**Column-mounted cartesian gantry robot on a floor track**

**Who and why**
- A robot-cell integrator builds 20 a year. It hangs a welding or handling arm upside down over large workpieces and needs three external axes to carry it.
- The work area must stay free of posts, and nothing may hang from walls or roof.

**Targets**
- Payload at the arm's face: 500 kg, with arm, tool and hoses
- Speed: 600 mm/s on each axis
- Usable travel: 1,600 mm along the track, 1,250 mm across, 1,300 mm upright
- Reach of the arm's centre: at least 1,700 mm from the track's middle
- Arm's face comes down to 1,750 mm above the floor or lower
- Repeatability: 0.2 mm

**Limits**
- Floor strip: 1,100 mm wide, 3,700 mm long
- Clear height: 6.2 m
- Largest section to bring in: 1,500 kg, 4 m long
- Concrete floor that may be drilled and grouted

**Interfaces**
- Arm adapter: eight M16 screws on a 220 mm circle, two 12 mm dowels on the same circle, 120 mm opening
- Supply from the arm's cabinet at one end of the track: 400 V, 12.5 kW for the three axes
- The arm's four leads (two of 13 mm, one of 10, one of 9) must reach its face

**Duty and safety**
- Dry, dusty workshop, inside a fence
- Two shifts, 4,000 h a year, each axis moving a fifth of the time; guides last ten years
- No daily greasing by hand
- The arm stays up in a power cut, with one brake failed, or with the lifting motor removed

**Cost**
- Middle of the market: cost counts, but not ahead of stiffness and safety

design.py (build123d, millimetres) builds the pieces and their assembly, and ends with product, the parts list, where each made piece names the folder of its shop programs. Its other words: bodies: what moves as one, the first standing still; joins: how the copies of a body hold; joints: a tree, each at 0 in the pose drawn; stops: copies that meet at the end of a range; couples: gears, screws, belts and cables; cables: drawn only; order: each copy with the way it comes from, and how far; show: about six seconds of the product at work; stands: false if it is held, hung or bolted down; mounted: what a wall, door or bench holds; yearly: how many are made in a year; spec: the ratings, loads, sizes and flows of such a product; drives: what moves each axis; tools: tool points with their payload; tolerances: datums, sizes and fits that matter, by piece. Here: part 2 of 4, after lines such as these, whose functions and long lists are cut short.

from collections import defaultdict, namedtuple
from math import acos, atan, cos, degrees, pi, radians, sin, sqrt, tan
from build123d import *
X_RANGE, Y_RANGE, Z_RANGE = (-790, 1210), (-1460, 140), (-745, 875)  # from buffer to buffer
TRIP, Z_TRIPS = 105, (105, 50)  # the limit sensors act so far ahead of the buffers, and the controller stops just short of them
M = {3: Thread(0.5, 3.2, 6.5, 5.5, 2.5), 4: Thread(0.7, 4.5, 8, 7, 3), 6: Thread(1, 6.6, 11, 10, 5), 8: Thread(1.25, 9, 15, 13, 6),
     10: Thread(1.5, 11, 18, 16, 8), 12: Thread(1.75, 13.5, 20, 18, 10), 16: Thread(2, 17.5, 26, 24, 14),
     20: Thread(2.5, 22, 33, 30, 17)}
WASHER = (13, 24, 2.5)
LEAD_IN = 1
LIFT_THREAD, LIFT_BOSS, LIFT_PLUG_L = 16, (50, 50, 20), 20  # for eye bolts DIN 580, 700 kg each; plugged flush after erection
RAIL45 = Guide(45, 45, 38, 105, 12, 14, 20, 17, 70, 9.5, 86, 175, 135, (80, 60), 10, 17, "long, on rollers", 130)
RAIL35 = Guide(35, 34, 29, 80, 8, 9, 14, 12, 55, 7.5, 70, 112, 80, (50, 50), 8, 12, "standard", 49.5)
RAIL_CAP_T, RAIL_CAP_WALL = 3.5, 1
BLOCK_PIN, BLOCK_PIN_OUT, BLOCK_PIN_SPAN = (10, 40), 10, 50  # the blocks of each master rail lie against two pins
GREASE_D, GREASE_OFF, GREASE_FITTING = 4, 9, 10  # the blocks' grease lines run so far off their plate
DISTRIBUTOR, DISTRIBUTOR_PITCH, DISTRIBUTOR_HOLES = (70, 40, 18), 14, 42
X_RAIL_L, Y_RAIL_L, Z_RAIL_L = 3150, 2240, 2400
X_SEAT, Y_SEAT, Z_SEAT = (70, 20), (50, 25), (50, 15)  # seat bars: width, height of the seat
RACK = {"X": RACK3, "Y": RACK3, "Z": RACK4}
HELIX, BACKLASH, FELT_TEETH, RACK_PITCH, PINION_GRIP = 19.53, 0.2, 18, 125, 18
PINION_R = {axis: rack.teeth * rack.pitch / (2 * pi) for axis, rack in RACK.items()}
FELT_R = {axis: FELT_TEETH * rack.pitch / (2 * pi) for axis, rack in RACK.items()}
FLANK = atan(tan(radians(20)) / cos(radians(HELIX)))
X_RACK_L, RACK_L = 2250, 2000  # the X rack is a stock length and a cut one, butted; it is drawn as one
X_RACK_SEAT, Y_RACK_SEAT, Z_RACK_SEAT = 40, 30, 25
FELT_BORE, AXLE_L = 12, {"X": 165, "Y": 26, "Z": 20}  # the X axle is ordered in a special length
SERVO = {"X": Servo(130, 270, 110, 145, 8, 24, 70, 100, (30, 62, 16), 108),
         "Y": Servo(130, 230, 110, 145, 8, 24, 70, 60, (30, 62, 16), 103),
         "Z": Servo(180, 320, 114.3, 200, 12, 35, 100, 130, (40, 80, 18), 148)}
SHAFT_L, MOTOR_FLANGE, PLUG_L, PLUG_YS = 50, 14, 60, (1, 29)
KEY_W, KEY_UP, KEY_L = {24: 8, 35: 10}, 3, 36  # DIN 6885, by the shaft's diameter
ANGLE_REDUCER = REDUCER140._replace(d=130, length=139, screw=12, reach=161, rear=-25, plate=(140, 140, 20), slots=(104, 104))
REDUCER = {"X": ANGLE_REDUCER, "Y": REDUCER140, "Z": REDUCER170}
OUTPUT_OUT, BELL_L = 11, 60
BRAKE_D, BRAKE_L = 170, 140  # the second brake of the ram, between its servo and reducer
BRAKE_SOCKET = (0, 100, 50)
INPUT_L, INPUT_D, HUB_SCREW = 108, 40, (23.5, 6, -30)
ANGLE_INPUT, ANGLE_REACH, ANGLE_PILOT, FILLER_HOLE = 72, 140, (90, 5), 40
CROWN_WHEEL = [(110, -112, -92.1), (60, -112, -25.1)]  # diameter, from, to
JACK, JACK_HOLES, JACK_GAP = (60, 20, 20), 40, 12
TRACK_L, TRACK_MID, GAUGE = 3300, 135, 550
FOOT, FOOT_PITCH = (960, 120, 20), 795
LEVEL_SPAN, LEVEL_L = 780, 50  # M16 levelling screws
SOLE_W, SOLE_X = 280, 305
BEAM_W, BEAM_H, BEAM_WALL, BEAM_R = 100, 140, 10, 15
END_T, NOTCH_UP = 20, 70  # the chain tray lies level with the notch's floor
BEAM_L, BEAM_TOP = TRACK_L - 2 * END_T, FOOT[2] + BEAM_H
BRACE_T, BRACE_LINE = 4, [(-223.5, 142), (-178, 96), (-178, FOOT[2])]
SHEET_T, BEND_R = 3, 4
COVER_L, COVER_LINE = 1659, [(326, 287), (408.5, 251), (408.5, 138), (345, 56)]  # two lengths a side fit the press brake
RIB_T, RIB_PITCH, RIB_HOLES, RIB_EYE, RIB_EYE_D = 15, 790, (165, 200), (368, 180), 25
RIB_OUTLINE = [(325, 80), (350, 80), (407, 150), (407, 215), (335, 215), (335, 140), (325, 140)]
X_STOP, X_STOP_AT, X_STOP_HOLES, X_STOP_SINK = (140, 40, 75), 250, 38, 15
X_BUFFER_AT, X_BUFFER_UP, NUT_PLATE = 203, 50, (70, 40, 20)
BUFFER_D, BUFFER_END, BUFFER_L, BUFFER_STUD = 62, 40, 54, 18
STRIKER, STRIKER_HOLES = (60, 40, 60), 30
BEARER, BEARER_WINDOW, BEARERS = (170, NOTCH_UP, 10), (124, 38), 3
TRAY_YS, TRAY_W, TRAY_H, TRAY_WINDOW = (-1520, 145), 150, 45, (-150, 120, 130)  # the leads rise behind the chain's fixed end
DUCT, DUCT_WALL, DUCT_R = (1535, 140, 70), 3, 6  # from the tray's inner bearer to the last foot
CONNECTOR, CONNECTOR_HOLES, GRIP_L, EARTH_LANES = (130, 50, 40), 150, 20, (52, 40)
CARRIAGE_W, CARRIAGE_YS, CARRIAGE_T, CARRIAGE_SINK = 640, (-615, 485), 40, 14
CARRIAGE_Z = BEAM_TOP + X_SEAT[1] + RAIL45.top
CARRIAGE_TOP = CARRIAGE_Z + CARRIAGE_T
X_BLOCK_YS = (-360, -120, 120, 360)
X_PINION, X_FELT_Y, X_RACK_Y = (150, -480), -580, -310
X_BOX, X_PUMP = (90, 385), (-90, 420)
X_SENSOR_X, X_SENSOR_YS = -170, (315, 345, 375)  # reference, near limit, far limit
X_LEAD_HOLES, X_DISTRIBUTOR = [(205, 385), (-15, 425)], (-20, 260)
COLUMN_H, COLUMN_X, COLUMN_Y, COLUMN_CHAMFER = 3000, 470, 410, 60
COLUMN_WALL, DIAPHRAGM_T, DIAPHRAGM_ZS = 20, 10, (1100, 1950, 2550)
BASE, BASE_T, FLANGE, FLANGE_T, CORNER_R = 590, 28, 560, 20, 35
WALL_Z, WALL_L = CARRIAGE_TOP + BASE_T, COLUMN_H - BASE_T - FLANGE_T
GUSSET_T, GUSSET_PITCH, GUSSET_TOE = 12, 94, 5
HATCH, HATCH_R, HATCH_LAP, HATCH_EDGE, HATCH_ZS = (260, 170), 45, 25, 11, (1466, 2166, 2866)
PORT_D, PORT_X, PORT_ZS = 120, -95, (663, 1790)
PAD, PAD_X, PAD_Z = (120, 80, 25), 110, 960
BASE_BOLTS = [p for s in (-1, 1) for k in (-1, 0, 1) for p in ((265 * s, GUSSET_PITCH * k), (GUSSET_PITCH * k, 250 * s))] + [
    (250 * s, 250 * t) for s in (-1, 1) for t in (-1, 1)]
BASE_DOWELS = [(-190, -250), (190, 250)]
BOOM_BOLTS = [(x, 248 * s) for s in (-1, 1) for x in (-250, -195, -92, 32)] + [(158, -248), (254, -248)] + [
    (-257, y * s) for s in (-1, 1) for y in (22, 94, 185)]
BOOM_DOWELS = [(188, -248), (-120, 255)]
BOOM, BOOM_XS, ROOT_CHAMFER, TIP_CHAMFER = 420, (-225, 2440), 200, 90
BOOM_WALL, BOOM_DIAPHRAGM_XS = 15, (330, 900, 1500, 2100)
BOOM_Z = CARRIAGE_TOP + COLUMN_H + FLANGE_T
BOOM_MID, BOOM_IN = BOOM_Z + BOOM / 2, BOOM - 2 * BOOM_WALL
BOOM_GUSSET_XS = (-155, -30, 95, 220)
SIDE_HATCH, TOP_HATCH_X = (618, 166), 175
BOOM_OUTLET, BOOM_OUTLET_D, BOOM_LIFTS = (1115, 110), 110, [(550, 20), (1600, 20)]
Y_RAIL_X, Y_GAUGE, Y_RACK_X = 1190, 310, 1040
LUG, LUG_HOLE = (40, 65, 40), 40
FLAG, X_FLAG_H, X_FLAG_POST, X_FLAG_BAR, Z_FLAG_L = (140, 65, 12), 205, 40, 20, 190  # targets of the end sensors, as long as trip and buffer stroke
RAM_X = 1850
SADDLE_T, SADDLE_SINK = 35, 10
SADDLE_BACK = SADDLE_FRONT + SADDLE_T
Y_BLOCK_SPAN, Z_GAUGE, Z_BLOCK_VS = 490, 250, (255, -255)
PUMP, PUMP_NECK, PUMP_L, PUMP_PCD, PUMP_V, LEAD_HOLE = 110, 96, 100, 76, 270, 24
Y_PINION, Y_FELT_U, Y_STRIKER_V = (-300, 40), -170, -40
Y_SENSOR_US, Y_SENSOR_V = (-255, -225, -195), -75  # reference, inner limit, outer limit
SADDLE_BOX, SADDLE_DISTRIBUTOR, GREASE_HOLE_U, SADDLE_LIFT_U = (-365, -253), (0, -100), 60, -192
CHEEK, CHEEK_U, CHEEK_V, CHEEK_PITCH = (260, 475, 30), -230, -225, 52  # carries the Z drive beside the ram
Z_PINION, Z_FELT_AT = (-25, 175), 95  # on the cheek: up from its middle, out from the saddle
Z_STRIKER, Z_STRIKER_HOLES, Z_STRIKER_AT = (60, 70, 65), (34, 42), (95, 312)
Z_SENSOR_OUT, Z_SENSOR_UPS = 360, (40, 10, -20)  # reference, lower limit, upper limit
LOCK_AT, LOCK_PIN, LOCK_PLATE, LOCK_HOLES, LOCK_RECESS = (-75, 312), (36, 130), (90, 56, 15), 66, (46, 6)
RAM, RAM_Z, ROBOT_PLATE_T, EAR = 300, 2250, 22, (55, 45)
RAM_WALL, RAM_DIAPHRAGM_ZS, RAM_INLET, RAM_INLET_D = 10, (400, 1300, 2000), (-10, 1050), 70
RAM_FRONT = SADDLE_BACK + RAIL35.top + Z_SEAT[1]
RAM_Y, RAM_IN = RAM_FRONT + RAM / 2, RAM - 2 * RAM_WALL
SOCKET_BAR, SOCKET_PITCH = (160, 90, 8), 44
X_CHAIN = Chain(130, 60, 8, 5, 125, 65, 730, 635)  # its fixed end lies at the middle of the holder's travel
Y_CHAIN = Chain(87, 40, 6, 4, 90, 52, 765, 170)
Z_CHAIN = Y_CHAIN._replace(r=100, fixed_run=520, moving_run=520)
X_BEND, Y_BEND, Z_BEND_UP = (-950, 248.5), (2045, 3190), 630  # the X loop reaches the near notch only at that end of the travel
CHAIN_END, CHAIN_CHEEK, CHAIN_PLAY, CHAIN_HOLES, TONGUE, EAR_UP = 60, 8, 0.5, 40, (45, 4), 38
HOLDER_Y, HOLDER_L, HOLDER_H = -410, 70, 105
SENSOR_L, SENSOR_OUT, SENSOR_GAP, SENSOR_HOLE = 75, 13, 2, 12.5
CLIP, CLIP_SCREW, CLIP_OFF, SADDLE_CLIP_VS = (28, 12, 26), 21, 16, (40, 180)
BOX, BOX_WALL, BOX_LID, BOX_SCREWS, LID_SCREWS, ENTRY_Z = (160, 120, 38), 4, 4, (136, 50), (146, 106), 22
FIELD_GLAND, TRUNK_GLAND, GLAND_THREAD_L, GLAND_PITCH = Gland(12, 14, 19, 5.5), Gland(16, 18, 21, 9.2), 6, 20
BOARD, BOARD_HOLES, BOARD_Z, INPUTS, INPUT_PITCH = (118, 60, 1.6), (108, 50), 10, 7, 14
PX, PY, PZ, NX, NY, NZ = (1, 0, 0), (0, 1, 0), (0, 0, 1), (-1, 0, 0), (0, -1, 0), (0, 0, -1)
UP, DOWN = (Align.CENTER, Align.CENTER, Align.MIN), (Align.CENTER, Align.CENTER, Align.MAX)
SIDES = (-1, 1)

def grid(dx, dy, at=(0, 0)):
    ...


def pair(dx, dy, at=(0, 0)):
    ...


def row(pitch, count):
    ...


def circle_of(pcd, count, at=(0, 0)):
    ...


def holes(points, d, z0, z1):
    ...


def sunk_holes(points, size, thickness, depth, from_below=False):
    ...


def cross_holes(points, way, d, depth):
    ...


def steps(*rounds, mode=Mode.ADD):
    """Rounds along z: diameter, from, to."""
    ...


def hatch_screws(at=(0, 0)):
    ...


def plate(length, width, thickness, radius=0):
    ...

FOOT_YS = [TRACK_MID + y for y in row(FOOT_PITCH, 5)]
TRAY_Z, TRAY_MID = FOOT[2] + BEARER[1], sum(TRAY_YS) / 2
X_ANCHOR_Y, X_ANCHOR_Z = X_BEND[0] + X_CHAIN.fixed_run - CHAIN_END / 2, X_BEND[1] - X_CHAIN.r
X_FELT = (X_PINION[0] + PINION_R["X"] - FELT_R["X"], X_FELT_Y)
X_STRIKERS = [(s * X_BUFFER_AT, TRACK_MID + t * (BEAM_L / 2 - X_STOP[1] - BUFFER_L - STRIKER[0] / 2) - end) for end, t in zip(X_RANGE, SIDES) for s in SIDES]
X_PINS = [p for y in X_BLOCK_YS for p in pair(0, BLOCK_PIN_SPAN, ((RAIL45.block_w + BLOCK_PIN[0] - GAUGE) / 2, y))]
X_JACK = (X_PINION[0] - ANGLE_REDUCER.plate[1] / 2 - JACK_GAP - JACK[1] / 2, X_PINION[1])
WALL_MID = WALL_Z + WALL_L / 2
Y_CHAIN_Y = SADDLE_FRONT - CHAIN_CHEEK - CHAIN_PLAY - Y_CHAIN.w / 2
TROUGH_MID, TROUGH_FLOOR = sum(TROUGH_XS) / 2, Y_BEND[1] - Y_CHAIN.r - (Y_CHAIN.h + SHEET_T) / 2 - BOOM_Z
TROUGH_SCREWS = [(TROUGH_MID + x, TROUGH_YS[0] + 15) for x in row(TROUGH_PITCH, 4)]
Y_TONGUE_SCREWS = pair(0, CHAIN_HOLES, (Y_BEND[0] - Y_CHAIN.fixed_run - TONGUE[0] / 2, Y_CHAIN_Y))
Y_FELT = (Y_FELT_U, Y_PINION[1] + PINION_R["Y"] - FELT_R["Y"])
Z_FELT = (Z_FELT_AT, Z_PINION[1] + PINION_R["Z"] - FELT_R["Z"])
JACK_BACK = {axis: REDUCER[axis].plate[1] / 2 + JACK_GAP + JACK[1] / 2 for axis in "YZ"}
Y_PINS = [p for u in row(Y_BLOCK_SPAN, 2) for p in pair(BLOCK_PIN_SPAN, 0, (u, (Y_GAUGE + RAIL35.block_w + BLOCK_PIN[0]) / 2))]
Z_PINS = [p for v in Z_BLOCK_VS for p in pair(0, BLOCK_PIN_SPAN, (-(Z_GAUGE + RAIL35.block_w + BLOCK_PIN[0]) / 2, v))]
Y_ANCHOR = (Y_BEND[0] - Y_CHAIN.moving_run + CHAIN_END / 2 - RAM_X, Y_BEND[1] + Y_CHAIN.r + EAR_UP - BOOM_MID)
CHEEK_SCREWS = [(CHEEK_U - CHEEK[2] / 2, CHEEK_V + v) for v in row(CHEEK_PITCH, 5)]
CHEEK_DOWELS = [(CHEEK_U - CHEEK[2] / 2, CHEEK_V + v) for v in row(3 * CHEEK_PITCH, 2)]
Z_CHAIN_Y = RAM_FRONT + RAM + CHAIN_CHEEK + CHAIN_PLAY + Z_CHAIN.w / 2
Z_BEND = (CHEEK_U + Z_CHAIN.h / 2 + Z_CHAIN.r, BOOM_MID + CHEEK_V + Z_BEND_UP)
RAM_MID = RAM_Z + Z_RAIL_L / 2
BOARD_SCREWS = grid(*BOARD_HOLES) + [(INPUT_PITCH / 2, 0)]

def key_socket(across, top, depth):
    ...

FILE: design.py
def make_cable_clip():
    """The leads pass along y."""
    with BuildPart() as clip:
        add(plate(*CLIP))
        fillet(clip.edges().filter_by(Axis.Y).group_by(Axis.Z)[-1], 5)
        with Locations((0, 0, 2)):
            Box(CLIP[0] - 4, CLIP[1], CLIP[2] - 4, align=UP, mode=Mode.SUBTRACT)
        with Locations((CLIP_SCREW, 0)):
            add(plate(2 * CLIP_SCREW - CLIP[0], CLIP[1], 2))
        holes([(CLIP_SCREW, 0)], M[4].clear, 0, 2)
    return clip.part


def make_earth_lug():
    """Its barrel points along x."""
    with BuildPart() as lug:
        with Locations((4, 0)):
            add(plate(24, 16, 2, 7))
        with Locations((16, 0)):
            add(plate(4, 8, 5))
        with Locations(Plane((14, 0, 5.5), z_dir=PX)):
            Cylinder(5, 20, align=UP)
        cross_holes([(20, 0, 5.5)], PX, 7.2, 14)
        holes([(0, 0)], 8.4, 0, 2)
    return lug.part


# ================================================================ bought: guides, racks and pinions
def rail_profile(guide, play):
    w, waist, h = guide.w / 2 + play, 0.37 * guide.w + play, guide.h
    half = [(w, 0), (w, 0.45 * h), (waist, 0.58 * h), (waist, 0.68 * h), (w, 0.8 * h), (w, 0.95 * h + play), (w - 0.05 * h, h + play)]
    with BuildSketch(Plane.YZ) as profile:
        Polygon(*half, *[(-y, z) for y, z in reversed(half)], align=None)
    return profile.sketch


def rail_holes(guide, length):
    return [(x, 0) for x in row(guide.pitch, length // guide.pitch)]


def make_rail(guide, length):
    with BuildPart() as rail:
        extrude(rail_profile(guide, 0), length / 2, both=True)
        holes(rail_holes(guide, length), guide.hole, 0, guide.h)
        holes(rail_holes(guide, length), guide.head, guide.h - guide.sink, guide.h)
    return rail.part


def make_rail_cap(guide):
    with BuildPart() as cap:
        steps((guide.head + 0.08, -RAIL_CAP_T, 0))
        steps((guide.head - 2 * RAIL_CAP_WALL, -RAIL_CAP_T, -RAIL_CAP_WALL), mode=Mode.SUBTRACT)
    return cap.part


def make_runner_block(guide):
    with BuildPart() as block:
        with Locations((0, 0, guide.gap)):
            Box(guide.steel_l, guide.block_w, guide.top - guide.gap, align=UP)
            Box(guide.block_l, guide.block_w - 2, guide.top - guide.gap - 3, align=UP)  # end caps with wipers
        with Locations(Plane((guide.block_l / 2, 0, guide.top - GREASE_OFF), z_dir=PX)):
            Cylinder(4, GREASE_FITTING, align=UP)  # push-in fitting of the grease line
            Cylinder(GREASE_D / 2, GREASE_FITTING, align=UP, mode=Mode.SUBTRACT)
        extrude(rail_profile(guide, 0.05), guide.block_l, both=True, mode=Mode.SUBTRACT)
        holes(grid(*guide.holes), guide.thread, guide.top - guide.deep, guide.top)
    return block.part


def rack_holes(rack, length):
    return [(x, rack.hole_at) for x in row(RACK_PITCH, length // RACK_PITCH)]


def make_rack(rack, length):
    """It lies on its side on z = 0, its pitch line along x, its teeth toward -y."""
    lean, gap, m = rack.w * tan(radians(HELIX)), rack.pitch / 4, rack.module
    mouth, root = gap + m * tan(FLANK), gap - 1.25 * m * tan(FLANK)
    teeth = [(x - lean / 2 + dx, y) for x in row(rack.pitch, round(length / (2 * rack.pitch)) * 2 + 5)
             for dx, y in ((-mouth, -m), (-root, 1.25 * m), (root, 1.25 * m), (mouth, -m))]
    with BuildPart() as part:
        with BuildSketch():
            Polygon(*teeth, (teeth[-1][0], rack.back), (teeth[0][0], rack.back), align=None)
        extrude(amount=rack.w / cos(radians(HELIX)), dir=(lean, 0, rack.w))
        Box(length, 4 * rack.w, 4 * rack.w, mode=Mode.INTERSECT)
        sunk_holes(rack_holes(rack, length), rack.screw, rack.w, rack.sink)
    return part.part


def helical_wheel(rack, teeth, width):
    """Involute teeth about z = 0, where one of them points to +y."""
    r = teeth * rack.pitch / (2 * pi)
    base, tip, root = r * cos(FLANK), r + rack.module, r - 1.25 * rack.module
    twist = width * tan(radians(HELIX)) / r

    def flank(k, radius, side):
        roll = acos(min(base / radius, 1))
        half = (rack.pitch / 2 - BACKLASH) / (2 * r) + tan(FLANK) - FLANK - tan(roll) + roll
        a = pi / 2 + twist / 2 + 2 * pi * k / teeth + side * half
        return radius * cos(a), radius * sin(a)

    with BuildSketch(Plane.XY.offset(-width / 2)) as section:
        with BuildLine():
            for k in range(teeth):
                ThreePointArc(*[flank(k, radius, -1) for radius in (base, r, tip)])
                Line(flank(k, tip, -1), flank(k, tip, 1))
                ThreePointArc(*[flank(k, radius, 1) for radius in (tip, r, base)])
                Polyline(flank(k, base, 1), flank(k, root, 1), flank(k + 1, root, -1), flank(k + 1, base, -1))
        make_face()
    return Solid.extrude_linear_with_rotation(section.sketch.face(), (0, 0, -width / 2), (0, 0, width), -degrees(twist))


def spline(reducer, z, play=0):
    minor, major, tooth = (size - play for size in reducer.spline)
    with BuildSketch(Plane.XY.offset(z)) as section:
        for turn in (0, 60, 120):
            Rectangle(major + 1, tooth, rotation=turn)
        Circle(major / 2, mode=Mode.INTERSECT)
        Circle(minor / 2)
    return section.sketch


def make_pinion(axis):
    """A spline carries its torque, and eight screws hold it on the reducer's flange."""
    rack, reducer = RACK[axis], REDUCER[axis]
    top, screws = rack.pinion_w / 2, circle_of(reducer.pinion_pcd, 8)
    with BuildPart() as pinion:
        add(helical_wheel(rack, rack.teeth, rack.pinion_w))
        extrude(spline(reducer, 0), top + 1, both=True, mode=Mode.SUBTRACT)
        holes(screws, M[8].clear, -top - 1, top + 1)
        holes(screws, 14, -top - 1, top - PINION_GRIP)
    return pinion.part


def make_felt_wheel(axis):
    width = RACK[axis].felt_w
    with BuildPart() as wheel:
        add(helical_wheel(RACK[axis], FELT_TEETH, width))
        holes([(0, 0)], FELT_BORE, -width, width)
    return wheel.part


def make_felt_axle(axis):
    length, width = AXLE_L[axis], RACK[axis].felt_w
    with BuildPart() as axle:
        with BuildSketch():
            RegularPolygon(8.5, 6, major_radius=False)
        extrude(amount=length - 0.2)
        steps((12, -18, 0), (FELT_BORE - 0.1, 0, length + width + 1), (18, length + width + 0.2, length + width + 3))
        steps((GREASE_D, -18, length + width / 2), mode=Mode.SUBTRACT)  # grease way
        cross_holes([(0, 0, length + width / 2 - 2)], PX, 2, FELT_BORE)
    return axle.part


# ================================================================ bought: servos, flange face on z = 0, shaft toward -z
def servo_stations(servo):
    """Where front bearing, stator, rear bearing, brake and encoder begin."""
    return 4, 42, servo.length - 105, servo.length - 84, servo.length - 34


def servo_sockets(servo):
    return [(servo.frame / 2 + 15, y, servo.length - 75) for y in PLUG_YS]


def make_servo_housing(servo):
    front, _, rear, brake, _ = servo_stations(servo)
    bore, outside, width = servo.bearing
    with BuildPart() as housing:
        add(plate(servo.frame, servo.frame, MOTOR_FLANGE, 10))
        with BuildSketch():
            RegularPolygon(servo.frame / 2 - 2, 8, major_radius=False, rotation=22.5)
        extrude(amount=servo.length)
        steps((servo.spigot - 0.04, -4, 0))
        with Locations((servo.frame / 2 + 5, sum(PLUG_YS) / 2, servo.length - 75)):
            Box(50, 56, 45, align=UP)
        with Locations(*servo_sockets(servo)):
            Cylinder(11.5, 12, align=DOWN)  # keyed M23 sockets: power with brake, and encoder
        steps((bore + 0.5, -4, brake), (outside, front, front + width), (servo.frame - 14, front + width, rear), (outside, rear, rear + width),
              (servo.frame - 14, brake, servo.length - 4), mode=Mode.SUBTRACT)
        holes(circle_of(servo.pcd, 4), M[servo.screw].clear, 0, MOTOR_FLANGE)
    return housing.part


def make_servo_stator(servo):
    with BuildPart() as stator:
        steps((servo.frame - 14, 0, servo.stack), (servo.frame - 24, -18, servo.stack + 18))  # laminations, winding heads
        steps((servo.rotor + 1.6, -18, servo.stack + 18), mode=Mode.SUBTRACT)
    return stator.part


def shaft_key(servo):
    """It comes fitted, and is drawn as one with its shaft"""
    with Locations((-servo.shaft / 2, 0, 2 - SHAFT_L)):
        Box(2 * KEY_UP, KEY_W[servo.shaft], KEY_L, align=UP)


def make_servo_rotor(servo):
    _, stack, rear, _, encoder = servo_stations(servo)
    bore, _, width = servo.bearing
    with BuildPart() as rotor:
        steps((servo.shaft, -SHAFT_L, 0), (bore - 0.04, -3, rear + width), (bore + 6, width + 4.1, rear - 0.1),
              (servo.rotor, stack, stack + servo.stack), (20, rear, encoder - 1), (10, rear, encoder + 20))
        shaft_key(servo)
    return rotor.part


def make_plug():
    with BuildPart() as plug:
        steps((26, 0, PLUG_L - 18), (22, 0, PLUG_L))
        steps((23, 0, 12), (15, PLUG_L - 15, PLUG_L), mode=Mode.SUBTRACT)
    return plug.part


# ================================================================ bought: reducers, mounting face on z = 0, output toward -z
INLINE_MOTOR = {axis: Pos(0, 0, REDUCER[axis].length) for axis in "YZ"}
ANGLE_MOTOR = Location(Plane((-ANGLE_REACH, 0, -ANGLE_INPUT), x_dir=NY, z_dir=NX))


def motor_adapter(servo, length, hole):
    """The reducer's bell and square flange, under the servo's flange face."""
    with BuildPart() as adapter:
        with Locations((0, 0, -20)):
            add(plate(servo.frame, servo.frame, 20, 10))
        steps((110, -length, 0))
        steps((servo.spigot, -5, 0), (70, -length, 0), mode=Mode.SUBTRACT)
        holes(circle_of(servo.pcd, 4), hole, -20, 0)
        cross_holes([HUB_SCREW], PY, 14, 60)  # the key's way to the clamp hub
    return adapter.part


def make_reducer_housing(axis, flange_hole):
    r = REDUCER[axis]
    gears, bell = r.rear + r.bearing[2], r.length - BELL_L
    with BuildPart() as housing:
        steps((r.nose - 0.04, OUTPUT_OUT - r.reach, 0), (r.d, 0, bell))
        chamfer(housing.edges().sort_by(Axis.Z)[0], LEAD_IN)
        steps((r.bearing[1], -r.reach, gears), (r.d - 24, gears, bell - 12), (INPUT_D, gears, bell), mode=Mode.SUBTRACT)
        with Locations(INLINE_MOTOR[axis]):
            add(motor_adapter(SERVO[axis], BELL_L, flange_hole))
        holes(circle_of(r.pcd, 8), r.screw, 0, 2 * r.screw)
    return housing.part


def make_angle_housing():
    """A cube with a pilot and four threads on its top face."""
    r = ANGLE_REDUCER
    with BuildPart() as housing:
        with Locations((0, 0, -r.length)):
            add(plate(r.d, r.d, r.length, 12))
        steps((r.nose, OUTPUT_OUT - r.reach, 0), (ANGLE_PILOT[0], 0, ANGLE_PILOT[1]))
        chamfer(housing.edges().sort_by(Axis.Z)[-1], LEAD_IN)
        key_socket(10, ANGLE_PILOT[1], 5)  # oil filler
        with Locations(ANGLE_MOTOR):
            add(motor_adapter(SERVO["X"], ANGLE_REACH - r.d / 2, SERVO["X"].screw))
            steps((INPUT_D, -ANGLE_REACH, 0), mode=Mode.SUBTRACT)
        steps((r.bearing[1], -r.reach, r.rear + r.bearing[2]), (116, CROWN_WHEEL[0][1] - 3, r.rear), mode=Mode.SUBTRACT)
        holes(grid(*r.slots), r.screw, -2 * r.screw, 0)
    return housing.part


def front_bearing(reducer):
    """Where the output's flange ends, behind the seal."""
    return OUTPUT_OUT + reducer.seal[2] + 1 - reducer.reach


def make_reducer_output(axis):
    """Flange shaft in its two taper bearings, with the planet carrier or crown wheel."""
    r = REDUCER[axis]
    gears = r.rear + r.bearing[2]
    with BuildPart() as output:
        steps((r.seal[0], -r.reach, front_bearing(r)), (r.bearing[0] - 0.04, -r.reach, gears - 1))
        extrude(spline(r, -r.reach, 0.02), 4 - RACK[axis].pinion_w)
        holes(circle_of(r.pinion_pcd, 8), 8, -r.reach, 15 - r.reach)
        if r is ANGLE_REDUCER:
            steps(*CROWN_WHEEL)
        else:
            steps((r.bearing[0] - 0.04, 0, gears + 8), (r.bearing[0] + 10, gears + 0.1, gears + 8), (r.d - 30, gears + 4, r.length - 85))
            holes([(0, 0)], INPUT_D + 0.1, r.length - INPUT_L - 0.5, r.length)  # room for the sun
    return output.part


def make_reducer_input(servo):
    """Keyed clamp hub for the servo's shaft, journal and sun or bevel pinion."""
    with BuildPart() as hub:
        steps((58, -SHAFT_L - 6, -10), (INPUT_D - 0.1, -INPUT_L, -10))
        steps((servo.shaft, -SHAFT_L - 1, -10), mode=Mode.SUBTRACT)
        with Locations((-servo.shaft / 2, 0, -SHAFT_L)):
            Box(2 * KEY_UP + 0.6, KEY_W[servo.shaft] + 0.02, SHAFT_L, align=UP, mode=Mode.SUBTRACT)
        with Locations((15, 0, -10)):
            Box(30, 2, 36, align=DOWN, mode=Mode.SUBTRACT)
        cross_holes([HUB_SCREW], PY, M[6].head + 0.5, 20)
        cross_holes([HUB_SCREW], NY, M[6].clear, HUB_SCREW[1])
        cross_holes([HUB_SCREW], NY, 6, 30)
    return hub.part


def make_brake_housing(servo):
    """It has the servo's flange at its foot, and takes the servo on its head."""
    with BuildPart() as housing:
        add(plate(servo.frame, servo.frame, 20, 10))
        steps((servo.spigot - 0.04, -4, 0), (BRAKE_D, 0, BRAKE_L - BELL_L))
        with Locations(Plane(BRAKE_SOCKET, x_dir=PX, z_dir=PY)):
            Box(50, 44, 25, align=DOWN)  # terminal box, with the varistor and the release switch
            Cylinder(11.5, 12, align=UP)  # keyed M23 socket
        steps((INPUT_D, -4, BRAKE_L), mode=Mode.SUBTRACT)
        holes(circle_of(servo.pcd, 4), servo.screw, 0, 20)
        with Locations((0, 0, BRAKE_L)):
            add(motor_adapter(servo, BELL_L, servo.screw))
    return housing.part


def make_brake_shaft(servo):
    with BuildPart() as shaft:
        with Locations((0, 0, BRAKE_L)):
            add(make_reducer_input(servo))
        steps((INPUT_D - 0.1, -3, BRAKE_L - INPUT_L), (servo.shaft, -SHAFT_L, 0))
    return shaft.part


# ================================================================ bought: chains, sensors, boxes
def chain_band(chain, height):
    """The side view about the centre of the bend: the fixed run below, the moving run above, both toward +x."""
    with BuildSketch(Plane.XZ) as band:
        with BuildLine():
            Line((chain.fixed_run, -chain.r), (0, -chain.r))
            ThreePointArc((0, -chain.r), (-chain.r, 0), (0, chain.r))
            Line((0, chain.r), (chain.moving_run, chain.r))
        trace(line_width=height)
    return band.sketch


def chain_links(chain):
    bend = round(pi * chain.r / chain.pitch)
    seams = [Pos(x, 0, s * chain.r) for s, run in zip(SIDES, (chain.fixed_run, chain.moving_run)) for x in range(chain.pitch, run - 2 * chain.pitch, chain.pitch)]
    seams += [Rot(0, -180 * k / bend, 0) * Pos(0, 0, chain.r) for k in range(bend + 1)]
    with BuildPart() as seam:
        Box(2, chain.w + 4, chain.h + 4)
        Box(2, chain.w - 2, chain.h - 2, mode=Mode.SUBTRACT)
        with Locations(*[Plane((0, s * (chain.w / 2 - 2), 0), z_dir=(0, s, 0)) for s in SIDES]):
            Cylinder(chain.h / 8, 4, align=UP)
    with BuildPart() as links:
        extrude(chain_band(chain, chain.h), chain.w / 2, both=True)
        extrude(chain_band(chain, chain.h - 2 * chain.floor), chain.w / 2 - chain.side, both=True, mode=Mode.SUBTRACT)
        with Locations(*seams):
            add(seam.part, mode=Mode.SUBTRACT)
    return links.part


def make_x_chain():
    c = X_CHAIN
    with BuildPart() as chain:
        add(chain_links(c))
        with Locations((c.moving_run, 0, c.r)):  # the last link is a hood, open below
            Box(24, c.w, c.h)
        fillet(chain.edges().filter_by(Axis.Y).filter_by_position(Axis.Z, 0, 2 * c.r).group_by(Axis.X)[-1], 20)
        with Locations((c.moving_run - 50, 0, c.r)):
            Box(80, c.w - 2 * c.side, c.h, align=DOWN, mode=Mode.SUBTRACT)
        cross_holes([(HOLDER_Y - X_BEND[0] + x, -c.w / 2, c.r) for x in row(CHAIN_HOLES, 2)], PY, 6, c.w)
    return chain.part


def make_x_chain_end():
    with BuildPart() as end:
        add(plate(CHAIN_END, X_CHAIN.h - 12, CHAIN_CHEEK, 6))
        holes(pair(CHAIN_HOLES, 0), 6, 0, CHAIN_CHEEK)
    return end.part


def make_chain(c):
    floor = -c.r - c.h / 2
    with BuildPart() as chain:
        add(chain_links(c))
        with Locations((c.fixed_run + TONGUE[0] / 2, 0, floor)):
            Box(TONGUE[0], c.w - 2 * c.side, TONGUE[1], align=UP)
        holes(pair(0, CHAIN_HOLES, (c.fixed_run + TONGUE[0] / 2, 0)), M[6].clear, floor, floor + TONGUE[1])
    return chain.part


def make_chain_end():
    """A fork on the last link; its ear lies on z = 0, and the link's middle is at y = -EAR_UP."""
    inside, h = Y_CHAIN.w + 2 * CHAIN_PLAY, Y_CHAIN.h
    with BuildPart() as end:
        with Locations((0, 2.5 - EAR_UP)):
            add(plate(CHAIN_END, h + 5, inside + 2 * CHAIN_CHEEK))
        with Locations((0, -EAR_UP, CHAIN_CHEEK)):
            Box(CHAIN_END, h + 2 * CHAIN_PLAY, inside, align=UP, mode=Mode.SUBTRACT)
        add(plate(CHAIN_END, 28, CHAIN_CHEEK))
        holes(pair(CHAIN_HOLES, 0), M[6].clear, 0, CHAIN_CHEEK)
    return end.part


def make_sensor():
    """Its sensing face lies on z = 0."""
    with BuildPart() as sensor:
        steps((12, 0, SENSOR_L - 8), (9, 0, SENSOR_L))
    return sensor.part


def make_lubricator():
    with BuildPart() as pump:
        steps((PUMP_NECK, 0, PUMP_L / 2))
        with Locations((0, 0, PUMP_L / 2)):
            add(plate(PUMP, PUMP, PUMP_L / 2, 12))
        steps((70, PUMP_L - 4, PUMP_L), (26, PUMP_L - 14, PUMP_L), mode=Mode.SUBTRACT)  # filler cap
        holes(grid(PUMP - 26, PUMP - 26), 9, PUMP_L - 8, PUMP_L)
        holes(circle_of(PUMP_PCD, 4), 6, 0, 14)
    return pump.part


def make_distributor():
    """Its inlet looks along x, and it has four outlets on each side."""
    length, width, height = DISTRIBUTOR
    with BuildPart() as block:
        add(plate(*DISTRIBUTOR))
        cross_holes([(length / 2, 0, GREASE_OFF)], NX, GREASE_D, GREASE_FITTING)
        for s in SIDES:
            cross_holes([(x, s * width / 2, GREASE_OFF) for x in row(DISTRIBUTOR_PITCH, 4)], (0, -s, 0), GREASE_D, GREASE_FITTING)
        holes(pair(DISTRIBUTOR_HOLES, 0), M[4].clear, 0, height)
    return block.part


FIELD_ENTRIES = [Location(Plane((x, BOX[1] / 2, ENTRY_Z), x_dir=PZ, z_dir=PY)) for x in row(GLAND_PITCH, INPUTS)]
TRUNK_ENTRY = Location(Plane((0, -BOX[1] / 2, ENTRY_Z), x_dir=PZ, z_dir=NY))
BOX_ENTRIES = [(at, FIELD_GLAND) for at in FIELD_ENTRIES] + [(TRUNK_ENTRY, TRUNK_GLAND)]


def make_junction_box():
    length, width, height = BOX
    with BuildPart() as box:
        add(plate(*BOX, 7))
        with Locations((0, 0, BOX_WALL)):
            Box(length - 2 * BOX_WALL, width - 2 * BOX_WALL, height, align=UP, mode=Mode.SUBTRACT)
        with Locations(*grid(*LID_SCREWS)):
            Cylinder(6, height, align=UP)
        with Locations(*BOARD_SCREWS):
            Cylinder(3.5, BOARD_Z, align=UP)
        for at, gland in BOX_ENTRIES:
            with Locations(at):
                Cylinder(gland.thread / 2, BOX_WALL, align=DOWN, mode=Mode.SUBTRACT)
        holes(grid(*LID_SCREWS), 4, height - 10, height)
        holes(BOARD_SCREWS, 3, BOARD_Z - 7, BOARD_Z)
        holes(grid(*BOX_SCREWS), M[4].clear, 0, BOX_WALL)
    return box.part


def make_junction_lid():
    with BuildPart() as lid:
        add(plate(*BOX[:2], BOX_LID, 7))
        holes(grid(*LID_SCREWS), M[4].clear, 0, BOX_LID)
    return lid.part


def make_base_connector():
    length, width, height = CONNECTOR
    with BuildPart() as connector:
        add(plate(CONNECTOR_HOLES + 20, width, 8, 6))
        add(plate(*CONNECTOR, 6))
        Box(length - 12, 31, 15, align=UP, mode=Mode.SUBTRACT)  # cable entry
        with Locations((0, 0, height)):
            Box(length - 20, 34, 12, align=DOWN, mode=Mode.SUBTRACT)  # takes the plug of the cabinet's harness
        holes(pair(CONNECTOR_HOLES, 0), M[6].clear, 0, 8)
    return connector.part


def make_arm_socket():
    with BuildPart() as socket:
        with BuildSketch():
            RegularPolygon(14, 6, major_radius=False)
        extrude(amount=5)
        steps((20, -SOCKET_BAR[2], 0), (23, 0, 20))
        steps((15, -SOCKET_BAR[2], 0), (19, 8, 20), mode=Mode.SUBTRACT)
    return socket.part


# ================================================================ where each copy stands, and on which body
PLACES, BODIES = {}, defaultdict(list)


def named(piece):
    return [name for name in PLACES if name.rpartition("-")[0] == piece]


def place(body, piece, spots):
    """Enters copies of a piece, and gives their names."""
    names = [f"{piece}-{k}" for k, _ in enumerate(spots, len(named(piece)) + 1)]
    PLACES.update(zip(names, spots))
    BODIES[body] += names
    return names


def frame(origin, x, z):
    return Location(Plane(origin, x_dir=x, z_dir=z))


def on(names, points=((0, 0),), z=0, down=False):
    """Places at the same points of several copies, in those copies' coordinates."""
    return [PLACES[name] * Pos(x, y, z) * Rot(180 * down, 0, 0) for name in names for x, y in points]


def guideway(axis, guide, length, seat, rail_body, block_body, seats, block_shifts):
    bars = place(rail_body, f"{axis} rail seat", [at * Pos(x, 0, -seat[1]) for at in seats for x in row(length / 2, 2)])
    rails = place(rail_body, f"{axis} rail", seats)
    screws = place(rail_body, f"Rail screw M{guide.screw}", on(rails, rail_holes(guide, length), guide.h - guide.sink))
    caps = place(rail_body, f"Rail cap {guide.size}", on(rails, rail_holes(guide, length), guide.h))
    middle = (Vector(block_shifts[0]) + Vector(block_shifts[-1])) / 2
    blocks = place(block_body, f"{axis} runner block", [Pos(*shift) * at * Rot(0, 0, 180 * ((Vector(shift) - middle).dot(at.x_axis.direction) > 1))
                                                        for at in seats for shift in block_shifts])  # grease fittings inward
    return bars, rails, screws, caps, blocks


def rack_run(axis, body, at, length, seat, screw="Rack screw"):
    size = RACK[axis]
    bars = place(body, f"{axis} rack seat", [at * Pos(x, size.bar_at, -seat) for x in row(length / 2, 2)])
    rack = place(body, f"{axis} rack", [at])
    return bars, rack, place(body, screw, on(rack, rack_holes(size, length), size.w - size.sink))


Drive = namedtuple("Drive", "reducer pinion pinion_screws servo servo_screws hub_screw plugs")


def helix_turn(off_middle, radius):
    """Keeps a wheel in mesh that stands off the middle of its rack's width."""
    return Rot(0, 0, -degrees(off_middle * tan(radians(HELIX)) / radius))


def drive(axis, body, at, adapter, to_servo=0, servo_turn=0):
    """A reducer at its mounting face (its rack lies toward +y), with pinion, servo and plugs."""
    servo, r, rack, slow, fast = SERVO[axis], REDUCER[axis], RACK[axis], f"{axis} pinion", f"{axis} rotor"
    shaft, output = adapter * Pos(0, 0, to_servo), at * helix_turn((rack.w - rack.pinion_w) / 2, PINION_R[axis])
    motor = shaft * Rot(0, 0, servo_turn)
    front, stack, rear, brake, encoder = servo_stations(servo)
    reducer = (place(body, f"{axis} reducer housing", [at]) + place(slow, f"{axis} reducer output", [output]) + place(fast, f"{axis} reducer input", [adapter])
               + place(body, f"{axis} reducer taper bearing", [at * Pos(0, 0, z) for z in (front_bearing(r) + 0.1, r.rear)])
               + place(body, f"{axis} reducer seal", [at * Pos(0, 0, OUTPUT_OUT - r.reach)]))
    pinion = place(slow, f"{axis} pinion", [output * Pos(0, 0, -r.reach - rack.pinion_w / 2)])
    unit = (place(body, f"{axis} servo housing", [motor]) + place(body, f"{axis} servo stator", [motor * Pos(0, 0, stack)])
            + place(fast, f"{axis} servo rotor", [shaft]) + place(body, f"{axis} servo bearing", [motor * Pos(0, 0, z) for z in (front, rear)])
            + place(body, f"{axis} servo brake", [motor * Pos(0, 0, brake)]) + place(body, f"{axis} servo encoder", [motor * Pos(0, 0, encoder)]))
    return Drive(reducer, pinion, place(slow, "Pinion screw, thread lock", on(pinion, circle_of(r.pinion_pcd, 8), rack.pinion_w / 2 - PINION_GRIP, True)), unit,
                 place(body, f"Servo screw M{servo.screw}, thread lock", on(unit[:1], circle_of(servo.pcd, 4), MOTOR_FLANGE)),
                 place(fast, "Hub screw, thread lock", [adapter * frame(HUB_SCREW, PX, PY)]),
                 place(body, "Servo plug", [motor * Pos(*p) * Rot(180, 0, 0) for p in servo_sockets(servo)]))


def jack(body, at):
    """The block and screw that set a drive's backlash; they push toward +y."""
    block, across = place(body, "Jack block", [at]), Rot(90, 0, 0)
    return (block, place(body, "Jack block screw", on(block, pair(JACK_HOLES, 0), JACK[2])),
            place(body, "Jack nut", [at * Pos(0, -JACK[1] / 2, JACK[2] / 2) * across]),
            place(body, "Jack screw", [at * Pos(0, JACK[1] / 2 + JACK_GAP - 45, JACK[2] / 2) * across]))


def felt_pinion(axis, body, at, rack):
    """at: the underside of the plate."""
    centre = at * Pos(0, 0, -AXLE_L[axis] - RACK[axis].felt_w / 2)
    off_middle = (PLACES[rack[0]].inverse() * centre).position.Z - RACK[axis].w / 2
    return place(body, f"{axis} felt axle", [at * Rot(180, 0, 0)]) + place(f"{axis} felt wheel", f"{axis} felt wheel", [centre * helix_turn(off_middle, FELT_R[axis])])


def sensors(body, faces, thickness):
    """faces: where each sensor leaves its plate toward the flag, z pointing into the plate."""
    return (place(body, "Proximity sensor", [at * Pos(0, 0, -SENSOR_OUT) for at in faces]),
            place(body, "Sensor nut", [at * Rot(180, 0, 0) for at in faces] + [at * Pos(0, 0, thickness) for at in faces]))


def junction(body, at):
    box = place(body, "Junction box", [at])
    glands = place(body, "Field gland", [at * entry for entry in FIELD_ENTRIES]) + place(body, "Trunk gland", [at * TRUNK_ENTRY])
    return (box, glands, place(body, "Box screw", on(box, grid(*BOX_SCREWS), BOX_WALL)), place(body, "Sensor board", on(box, z=BOARD_Z)),
            place(body, "Board screw", on(box, BOARD_SCREWS, BOARD_Z + BOARD[2])), place(body, "Junction lid", on(box, z=BOX[2])),
            place(body, "Box screw", on(box, grid(*LID_SCREWS), BOX[2] + BOX_LID)))


def distributor(body, at):
    block = place(body, "Grease distributor", [at])
    return block, place(body, "Distributor screw, thread lock", on(block, pair(DISTRIBUTOR_HOLES, 0), DISTRIBUTOR[2]))


def earth_point(body, spots, turn=0):
    lug = place(body, "Earth lug", [at * Rot(0, 0, turn) for at in spots])
    return lug, place(body, "Earth screw, thread lock", on(lug, z=2))


def column_gussets(z, up, turns, wall):
    """Four on each of two opposite faces."""
    return [Rot(0, 0, turn) * frame((wall, y + up * GUSSET_T / 2, z), PX, (0, -up, 0)) for turn in turns for y in row(GUSSET_PITCH, 4)]


# ---------------------------------------------------------------- track
TRACK_HALVES = [Pos(0, TRACK_MID, 0) * Rot(0, 0, turn) for turn in (180, 0)]
ACROSS = frame((0, 0, 0), PX, NY)  # stands a flat piece upright across the track
feet = place("track", "Track foot", [Pos(0, y, 0) for y in FOOT_YS])
soles = place("track", "Sole plate", [Pos(s * SOLE_X, y + FOOT_PITCH / 2, 0) * Rot(0, 0, 90) for s in SIDES for y in FOOT_YS[:-1]])
beams = place("track", "Track beam", [frame((s * GAUGE / 2, TRACK_MID, BEAM_TOP - BEAM_H / 2), PY, PZ) for s in SIDES])

track_ends = [place("track", piece, [half * Pos(0, TRACK_L / 2, FOOT[2]) * ACROSS])[0] for piece, half in zip(("Track end", "Connector end"), TRACK_HALVES)]
braces = place("track", "Beam brace", [Pos(0, TRACK_MID + y, 0) * ACROSS for y in row(BEAM_L / 2, 2)])
covers = place("track", "Track cover", [half * Pos(0, y, 0) * ACROSS for half in TRACK_HALVES for y in row(COVER_L + 1, 2)])
ribs = place("track", "Cover rib", [PLACES[c] * Pos(0, 0, y - RIB_T / 2) for c in covers for y in row(RIB_PITCH, 3)])
cover_screws = place("track", "Cover screw, thread lock", [PLACES[r] * frame((RIB_OUTLINE[2][0] + SHEET_T, z, RIB_T / 2), PY, PX) for r in ribs for z in RIB_HOLES])
levellers = place("track", "Levelling screw", on(feet, pair(LEVEL_SPAN, 0), LEVEL_L))
leveller_nuts = place("track", "Levelling nut", on(feet, pair(LEVEL_SPAN, 0), FOOT[2]))
x_bars, x_rails, x_rail_screws, x_caps, x_blocks = guideway(
    "X", RAIL45, X_RAIL_L, X_SEAT, "track", "column", [frame((s * GAUGE / 2, TRACK_MID, BEAM_TOP + X_SEAT[1]), (0, -s, 0), PZ) for s in SIDES],
    [(0, y - TRACK_MID, 0) for y in X_BLOCK_YS])
x_rack_bars, x_rack, x_rack_screws = rack_run("X", "track", frame((X_PINION[0] + PINION_R["X"], X_RACK_Y, FOOT[2] + X_RACK_SEAT), NY, PZ), X_RACK_L, X_RACK_SEAT)
x_stops = place("track", "X stop", [frame((s * X_STOP_AT, TRACK_MID + t * (BEAM_L - X_STOP[1]) / 2, BEAM_TOP), (s, 0, 0), PZ) for t in SIDES for s in SIDES])
nut_plates = place("track", "Nut plate", on(x_stops, [(GAUGE / 2 - X_STOP_AT, 0)], -BEAM_WALL - NUT_PLATE[2]))
x_stop_screws = place("track", "Stop screw", on(x_stops, pair(X_STOP_HOLES, 0, (GAUGE / 2 - X_STOP_AT, 0)), X_STOP[2] - X_STOP_SINK))
x_buffers = place("track", "Buffer", [frame((s * X_BUFFER_AT, TRACK_MID + t * (BEAM_L / 2 - X_STOP[1]), BEAM_TOP + X_BUFFER_UP), PX, (0, -t, 0))
                                      for t in SIDES for s in SIDES])
X_FLAG_Z = CARRIAGE_Z - SENSOR_OUT - SENSOR_GAP - X_FLAG_H / 2
x_flags = place("track", "X flag", [frame((X_SENSOR_X - FLAG[2] / 2, y + end + s * (FLAG[0] / 2 - TRIP), X_FLAG_Z), PY, PX) for y, end, s in zip(X_SENSOR_YS[1:], X_RANGE, SIDES)])
bearers = place("track", "Tray bearer", [frame((0, y, FOOT[2] + BEARER[1] / 2), NX, PY) for y in FOOT_YS[:BEARERS]])
tray = place("track", "Chain tray", [Pos(0, TRAY_MID, TRAY_Z) * ACROSS])
tray_trim = place("track", "Edge trim", [Pos(0, TRAY_WINDOW[0], TRAY_Z + SHEET_T)])
x_chain_ends = place("track", "X chain end", [frame((s * (X_CHAIN.w / 2 + CHAIN_PLAY), X_ANCHOR_Y, X_ANCHOR_Z), PY, (s, 0, 0)) for s in SIDES])
x_chain_end_screws = place("track", "Chain screw, thread lock", on(x_chain_ends, pair(CHAIN_HOLES, 0), CHAIN_CHEEK + SHEET_T))
duct = place("track", "Cable duct", [frame((0, FOOT_YS[BEARERS - 1] + BEARER[2] + DUCT[0] / 2, FOOT[2] + DUCT[2] / 2), PY, PZ)])
connector = place("track", "Base connector", [frame((0, TRACK_MID + TRACK_L / 2, FOOT[2] + BEARER[1] / 2), NX, PY)])
entry_grommets = place("track", "Entry grommet", on(bearers[-1:]) + on(connector, z=-END_T))
connector_screws = place("track", "Fitting screw, thread lock", on(connector, pair(CONNECTOR_HOLES, 0), 8))

# ---------------------------------------------------------------- carriage
carriage = place("column", "Carriage plate", [Pos(0, 0, CARRIAGE_Z)])
x_pins = place("column", "Block pin", on(carriage, X_PINS, -BLOCK_PIN_OUT))
x_block_screws = place("column", "Carriage screw", on(x_blocks, grid(*RAIL45.holes), RAIL45.top + CARRIAGE_T - CARRIAGE_SINK))
x_strikers = place("column", "Striker", [frame((x, y, CARRIAGE_Z - STRIKER[2]), PY, PZ) for x, y in X_STRIKERS])
x_striker_screws = place("column", "Carriage screw", on(x_strikers, pair(STRIKER_HOLES, 0), STRIKER[2] + CARRIAGE_T - CARRIAGE_SINK))
X_DRIVE = frame((*X_PINION, CARRIAGE_Z), NY, PZ)
x_drive = drive("X", "column", X_DRIVE, X_DRIVE * ANGLE_MOTOR)
x_plate = place("column", "X drive plate", [X_DRIVE * Pos(0, 0, CARRIAGE_T)])
x_reducer_screws = place("column", "X reducer screw, thread lock", on(x_plate, grid(*ANGLE_REDUCER.slots), ANGLE_REDUCER.plate[2]))
x_jack = jack("column", frame((*X_JACK, CARRIAGE_TOP), NY, PZ))
x_felt = felt_pinion("X", "column", frame((*X_FELT, CARRIAGE_Z), NY, PZ), x_rack)
x_sensors, x_sensor_nuts = sensors("column", [Pos(X_SENSOR_X, y, CARRIAGE_Z) for y in X_SENSOR_YS], CARRIAGE_T)
x_box = junction("column", frame((*X_BOX, CARRIAGE_TOP), PY, PZ))
x_pump = place("column", "Lubricator", [Pos(*X_PUMP, CARRIAGE_TOP)])
x_pump_screws = place("column", "Lubricator screw", on(x_pump, circle_of(PUMP_PCD, 4), 12 - CARRIAGE_T, True))
x_distributor = distributor("column", frame((*X_DISTRIBUTOR, CARRIAGE_Z), PY, NZ))
holder = place("column", "Chain holder", [Pos(0, HOLDER_Y, CARRIAGE_TOP) * ACROSS])
holder_screws = place("column", "Cover screw, thread lock", on(carriage, pair(2 * CHAIN_HOLES, 0, (0, HOLDER_Y)), CARRIAGE_T + BRACE_T))
x_chain = place("column", "X cable chain", [frame((0, *X_BEND), PY, PZ)])
x_chain_screws = place("column", "Chain screw, thread lock", [frame((s * (X_CHAIN.w / 2 + BRACE_T), HOLDER_Y + y, X_BEND[1] + X_CHAIN.r), PY, (s, 0, 0))
                                                 for s in SIDES for y in row(CHAIN_HOLES, 2)])

# ---------------------------------------------------------------- column
base = place("column", "Column base", [Pos(0, 0, CARRIAGE_TOP)])
base_dowels = place("column", "Base dowel", on(base, BASE_DOWELS, BASE_T - 60))
base_bolts = place("column", "Base bolt", on(base, BASE_BOLTS, BASE_T))
column_front = place("column", "Column front", [frame((0, -COLUMN_Y / 2, WALL_MID), PZ, PY)])
column_back = place("column", "Column back", [frame((0, COLUMN_Y / 2, WALL_MID), PZ, NY)])
column_side = place("column", "Column side", [frame((-COLUMN_X / 2, 0, WALL_MID), PZ, PX)])
hatch_side = place("column", "Column hatch side", [frame((COLUMN_X / 2, 0, WALL_MID), PZ, NX)])
corners = place("column", "Column corner", [frame((s * (COLUMN_X - COLUMN_CHAMFER) / 2, t * (COLUMN_Y - COLUMN_CHAMFER) / 2, WALL_MID), PZ, (-s, -t, 0))
                                            for s in SIDES for t in SIDES])
column_diaphragms = place("column", "Column diaphragm", [Pos(0, 0, z) for z in DIAPHRAGM_ZS])
column_flange = place("column", "Column flange", [Pos(0, 0, WALL_Z + WALL_L)])
foot_gussets = (place("column", "Foot gusset", column_gussets(WALL_Z, 1, (-90, 90), COLUMN_Y / 2))
                + place("column", "Narrow foot gusset", column_gussets(WALL_Z, 1, (180, 0), COLUMN_X / 2)))
head_gussets = (place("column", "Head gusset", column_gussets(WALL_Z + WALL_L, -1, (-90, 90), COLUMN_Y / 2))
                + place("column", "Narrow head gusset", column_gussets(WALL_Z + WALL_L, -1, (180, 0), COLUMN_X / 2)))
pads = place("column", "Column pad", [frame((s * PAD_X, t * COLUMN_Y / 2, PAD_Z), PX, (0, t, 0)) for t in SIDES for s in SIDES])
port_grommets = place("column", "Port grommet", [frame((PORT_X, -COLUMN_Y / 2, z), PX, NY) for z in PORT_ZS])
hatches = place("column", "Column cover", [frame((COLUMN_X / 2, 0, z), PZ, PX) for z in HATCH_ZS])

# ---------------------------------------------------------------- boom
boom_flange = place("column", "Boom flange", [Pos(0, 0, BOOM_Z - FLANGE_T)])
boom_dowels = place("column", "Boom dowel", on(column_flange, BOOM_DOWELS))
boom_bolts = place("column", "Boom bolt", on(boom_flange, BOOM_BOLTS, FLANGE_T))
boom_floor = place("column", "Boom floor", [Pos(0, 0, BOOM_Z)])
boom_front = place("column", "Boom front", [frame((0, -BOOM_IN / 2, BOOM_Z), PX, NY)])
boom_back = place("column", "Boom back", [frame((0, BOOM / 2, BOOM_Z), PX, NY)])
boom_top = place("column", "Boom top", [Pos(0, 0, BOOM_Z + BOOM - BOOM_WALL)])
boom_bosses = place("column", "Lifting boss", on(boom_top, BOOM_LIFTS, -LIFT_BOSS[2]))
boom_plugs = place("column", "Boom plug, thread lock", on(boom_top, BOOM_LIFTS, BOOM_WALL))
boom_ends = (place("column", "Boom root", [frame((BOOM_XS[0], 0, BOOM_MID + (BOOM_WALL - ROOT_CHAMFER) / 2), PY, PX)])
             + place("column", "Boom tip", [frame((BOOM_XS[1], 0, BOOM_MID + (BOOM_WALL - TIP_CHAMFER) / 2), PY, NX)]))
boom_slopes = (place("column", "Boom root slope", [frame((BOOM_XS[0] + ROOT_CHAMFER / 2, 0, BOOM_Z + BOOM - ROOT_CHAMFER / 2), PY, (1, 0, -1))])
               + place("column", "Boom tip slope", [frame((BOOM_XS[1] - TIP_CHAMFER / 2, 0, BOOM_Z + BOOM - TIP_CHAMFER / 2), PY, (-1, 0, -1))]))
boom_diaphragms = place("column", "Boom diaphragm", [frame((x, 0, BOOM_MID), PY, PX) for x in BOOM_DIAPHRAGM_XS])
boom_gussets = place("column", "Boom gusset", [frame((x - s * GUSSET_T / 2, s * BOOM / 2, BOOM_Z), (0, s, 0), (s, 0, 0))
                                               for s in SIDES for x in BOOM_GUSSET_XS][:-2])  # the lower rail takes the place of the last two
hatches += place("column", "Boom cover", [frame((SIDE_HATCH[0], -BOOM / 2, BOOM_Z + SIDE_HATCH[1]), PX, NY), Pos(TOP_HATCH_X, 0, BOOM_Z + BOOM)])
hatch_cover_screws = place("column", "Cover screw, thread lock", on(hatches, hatch_screws(), SHEET_T))
y_bars, y_rails, y_rail_screws, y_caps, y_blocks = guideway(
    "Y", RAIL35, Y_RAIL_L, Y_SEAT, "column", "saddle", [frame((Y_RAIL_X, BOOM / 2 + Y_SEAT[1], BOOM_MID + v), PX, PY) for v in row(Y_GAUGE, 2)],
    [(RAM_X + u - Y_RAIL_X, 0, 0) for u in row(Y_BLOCK_SPAN, 2)])
y_rack_bars, y_rack, y_rack_screws = rack_run("Y", "column", frame((Y_RACK_X, BOOM / 2 + Y_RACK_SEAT, BOOM_MID + Y_PINION[1] + PINION_R["Y"]), NX, PY), RACK_L, Y_RACK_SEAT)
LUG_OFF = STRIKER[0] / 2 + BUFFER_L + LUG[2]
y_lugs = place("column", "Stop lug", [frame((RAM_X + end + s * LUG_OFF, BOOM / 2 + LUG_HOLE, BOOM_MID + Y_STRIKER_V), (0, 0, s), (-s, 0, 0)) for end, s in zip(Y_RANGE, SIDES)])
y_buffers = place("column", "Buffer", on(y_lugs, z=LUG[2]))
y_flags = place("column", "Flag", [Pos(RAM_X + u + end + s * (FLAG[0] / 2 - TRIP), (BOOM + FLAG[1]) / 2, BOOM_MID + Y_SENSOR_V - FLAG[2] / 2)
                                   for u, end, s in zip(Y_SENSOR_US[1:], Y_RANGE, SIDES)])
trough = place("column", "Chain trough", [frame((TROUGH_MID, 0, BOOM_Z), PY, PX)])
trough_screws = place("column", "Cover screw, thread lock", on(boom_floor, TROUGH_SCREWS, -SHEET_T, True))
y_chain = place("column", "Y cable chain", [frame((Y_BEND[0], Y_CHAIN_Y, Y_BEND[1]), NX, PZ)])
y_chain_screws = place("column", "Fitting screw, thread lock", on(boom_floor, Y_TONGUE_SCREWS, TROUGH_FLOOR + SHEET_T / 2 + TONGUE[1]))
y_chain_nuts = place("column", "Chain nut", on(y_chain_screws, z=-SHEET_T - TONGUE[1], down=True))


# ---------------------------------------------------------------- saddle
def behind(u, v, out=0):
    """On the saddle's back: z points away from the boom, y up."""
    return frame((RAM_X + u, SADDLE_BACK + out, BOOM_MID + v), NX, PY)


def plate_mount(at, reducer, piece, screw):
    """A drive plate on the saddle or its cheek: the plate, the reducer's screws, washers and screws in the slots."""
    part = place("saddle", piece, [at * Rot(180, 0, 0)])
    washers = place("saddle", "Washer M12", [at * Pos(x, y) for x, y in grid(*reducer.slots)])
    return (part, place("saddle", screw, on(part, circle_of(reducer.pcd, 8), reducer.plate[2] - reducer.screw - 1)), washers,
            place("saddle", "Saddle screw M12", on(washers, z=WASHER[2])))


saddle = place("saddle", "Saddle plate", [frame((RAM_X, SADDLE_BACK, BOOM_MID), PX, NY)])
y_pins = place("saddle", "Block pin", on(saddle, Y_PINS, SADDLE_T + BLOCK_PIN_OUT, True))
z_pins = place("saddle", "Block pin", on(saddle, Z_PINS, -BLOCK_PIN_OUT))
BLOCK_SCREW_Z = RAIL35.top + SADDLE_T - SADDLE_SINK
y_block_screws = place("saddle", "Block screw", on(y_blocks, grid(*RAIL35.holes), BLOCK_SCREW_Z))
cheek = place("saddle", "Saddle cheek", [frame((RAM_X + CHEEK_U, SADDLE_BACK, BOOM_MID + CHEEK_V), PZ, NX)])
cheek_dowels = place("saddle", "Cheek dowel", on(saddle, CHEEK_DOWELS, -18))
cheek_screws = place("saddle", "Saddle screw M12", on(saddle, CHEEK_SCREWS, SADDLE_T - 14))
y_striker = place("saddle", "Striker", [behind(0, Y_STRIKER_V, -SADDLE_T - STRIKER[2])])
striker_screws = place("saddle", "Carriage screw", on(y_striker, pair(STRIKER_HOLES, 0), STRIKER[2] + 24))
z_striker = place("saddle", "Z striker", on(cheek, [Z_STRIKER_AT], -Z_STRIKER[2]))
z_striker_dowel = place("saddle", "Striker dowel", on(cheek, [Z_STRIKER_AT], -18))
z_striker_screws = place("saddle", "Saddle screw M12", on(cheek, grid(*Z_STRIKER_HOLES, Z_STRIKER_AT), CHEEK[2] - 12))
Y_DRIVE, (Z_DRIVE,) = behind(*Y_PINION, REDUCER["Y"].plate[2]), on(cheek, [Z_PINION], CHEEK[2] + REDUCER["Z"].plate[2])
Z_BRAKE, Z_FLANGE = Z_DRIVE * INLINE_MOTOR["Z"], circle_of(SERVO["Z"].pcd, 4)
y_drive = drive("Y", "saddle", Y_DRIVE, Y_DRIVE * INLINE_MOTOR["Y"])
z_drive = drive("Z", "saddle", Z_DRIVE, Z_BRAKE, BRAKE_L, 180)
z_brake = place("saddle", "Z safety brake housing", [Z_BRAKE]) + place("Z rotor", "Z safety brake shaft", [Z_BRAKE])
z_brake_screws = place("saddle", "Brake screw, thread lock", on(z_brake[:1], Z_FLANGE, -20, True))
z_brake_hub_screw = place("Z rotor", "Hub screw, thread lock", [Z_BRAKE * Pos(0, 0, BRAKE_L) * frame(HUB_SCREW, PX, PY)])
z_brake_plug = place("saddle", "Servo plug", [Z_BRAKE * frame(BRAKE_SOCKET, PX, PY)])
y_mount = plate_mount(Y_DRIVE, REDUCER["Y"], "Drive plate", "Reducer screw, thread lock")
z_mount = plate_mount(Z_DRIVE, REDUCER["Z"], "Z drive plate", "Z reducer screw, thread lock")
y_jack, z_jack = (jack("saddle", at * Pos(0, -JACK_BACK[axis], -REDUCER[axis].plate[2])) for axis, at in (("Y", Y_DRIVE), ("Z", Z_DRIVE)))
lock_plate = place("saddle", "Locking plate", on(cheek, [LOCK_AT], CHEEK[2]))
locking_pin = place("saddle", "Locking pin", on(lock_plate, z=LOCK_PLATE[2]))
lock_screws = place("saddle", "Jack block screw", on(lock_plate, pair(LOCK_HOLES, 0), LOCK_PLATE[2]))
y_felt = felt_pinion("Y", "saddle", behind(*Y_FELT, -SADDLE_T), y_rack)
y_sensors, y_sensor_nuts = sensors("saddle", [behind(u, Y_SENSOR_V, -SADDLE_T) for u in Y_SENSOR_US], SADDLE_T)
z_sensors, z_sensor_nuts = sensors("saddle", on(cheek, [(up, Z_SENSOR_OUT) for up in Z_SENSOR_UPS]), CHEEK[2])
saddle_box = junction("saddle", behind(*SADDLE_BOX))
saddle_pump = place("saddle", "Lubricator", on(saddle, [(0, PUMP_V)], SADDLE_T))
saddle_pump_screws = place("saddle", "Lubricator screw", on(saddle_pump, circle_of(PUMP_PCD, 4), 7 - SADDLE_T, True))
saddle_distributor = distributor("saddle", behind(*SADDLE_DISTRIBUTOR) * Rot(0, 0, 90))
y_chain_end = place("saddle", "Chain end", on(saddle, [Y_ANCHOR], SADDLE_T))
y_chain_end_screws = place("saddle", "Fitting screw, thread lock", on(y_chain_end, pair(CHAIN_HOLES, 0), CHAIN_CHEEK))
z_chain = place("saddle", "Z cable chain", [frame((RAM_X + Z_BEND[0], Z_CHAIN_Y, Z_BEND[1]), NZ, PX)])
z_chain_screws = place("saddle", "Fitting screw, thread lock", on(z_chain, pair(0, CHAIN_HOLES, (Z_CHAIN.fixed_run + TONGUE[0] / 2, 0)), TONGUE[1] - Z_CHAIN.r - Z_CHAIN.h / 2))

# ---------------------------------------------------------------- ram
RAM_LEFT, CHEEK_Z = RAM_X - RAM / 2, BOOM_MID + CHEEK_V
ram_front = place("ram", "Ram front", [frame((RAM_X, RAM_FRONT + RAM_WALL, RAM_MID), PZ, NY)])
ram_back = place("ram", "Ram back", [frame((RAM_X, RAM_FRONT + RAM - RAM_WALL, RAM_MID), PZ, PY)])
ram_sides = [place("ram", piece, [frame((RAM_X + s * RAM_IN / 2, RAM_Y, RAM_MID), PZ, (s, 0, 0))])[0] for piece, s in zip(("Ram lock side", "Ram side"), SIDES)]
ram_diaphragms = place("ram", "Ram diaphragm", [Pos(RAM_X, RAM_Y, RAM_Z + z) for z in RAM_DIAPHRAGM_ZS])
ram_cap = place("ram", "Ram cap", [Pos(RAM_X, RAM_Y, RAM_Z + Z_RAIL_L)])
ram_boss = place("ram", "Lifting boss", on(ram_cap, z=-LIFT_BOSS[2]))
ram_plug = place("ram", "Ram plug, thread lock", on(ram_cap, z=RAM_WALL))
robot_plate = place("ram", "Robot plate", [Pos(RAM_X, RAM_Y, RAM_Z - ROBOT_PLATE_T)])
socket_bar = place("ram", "Socket bar", [Pos(RAM_X, RAM_Y, RAM_Z)])
arm_sockets = place("ram", "Arm socket", on(socket_bar, [(x, y) for y, x in grid(SOCKET_PITCH, SOCKET_PITCH)], down=True))
z_bars, z_rails, z_rail_screws, z_caps, z_blocks = guideway(
    "Z", RAIL35, Z_RAIL_L, Z_SEAT, "ram", "saddle", [frame((RAM_X + s * Z_GAUGE / 2, RAM_FRONT - Z_SEAT[1], RAM_MID), (0, 0, -s), NY) for s in SIDES],
    [(0, 0, BOOM_MID + v - RAM_MID) for v in Z_BLOCK_VS])
z_block_screws = place("saddle", "Block screw", on(z_blocks, grid(*RAIL35.holes), BLOCK_SCREW_Z))
z_rack_bars, z_rack, z_rack_screws = rack_run(
    "Z", "ram", frame((RAM_LEFT - Z_RACK_SEAT, SADDLE_BACK + Z_PINION[1] + PINION_R["Z"], CHEEK_Z + Z_PINION[0]), PZ, NX), RACK_L, Z_RACK_SEAT, "Z rack screw")
z_felt = felt_pinion("Z", "saddle", *on(cheek, [Z_FELT]), z_rack)
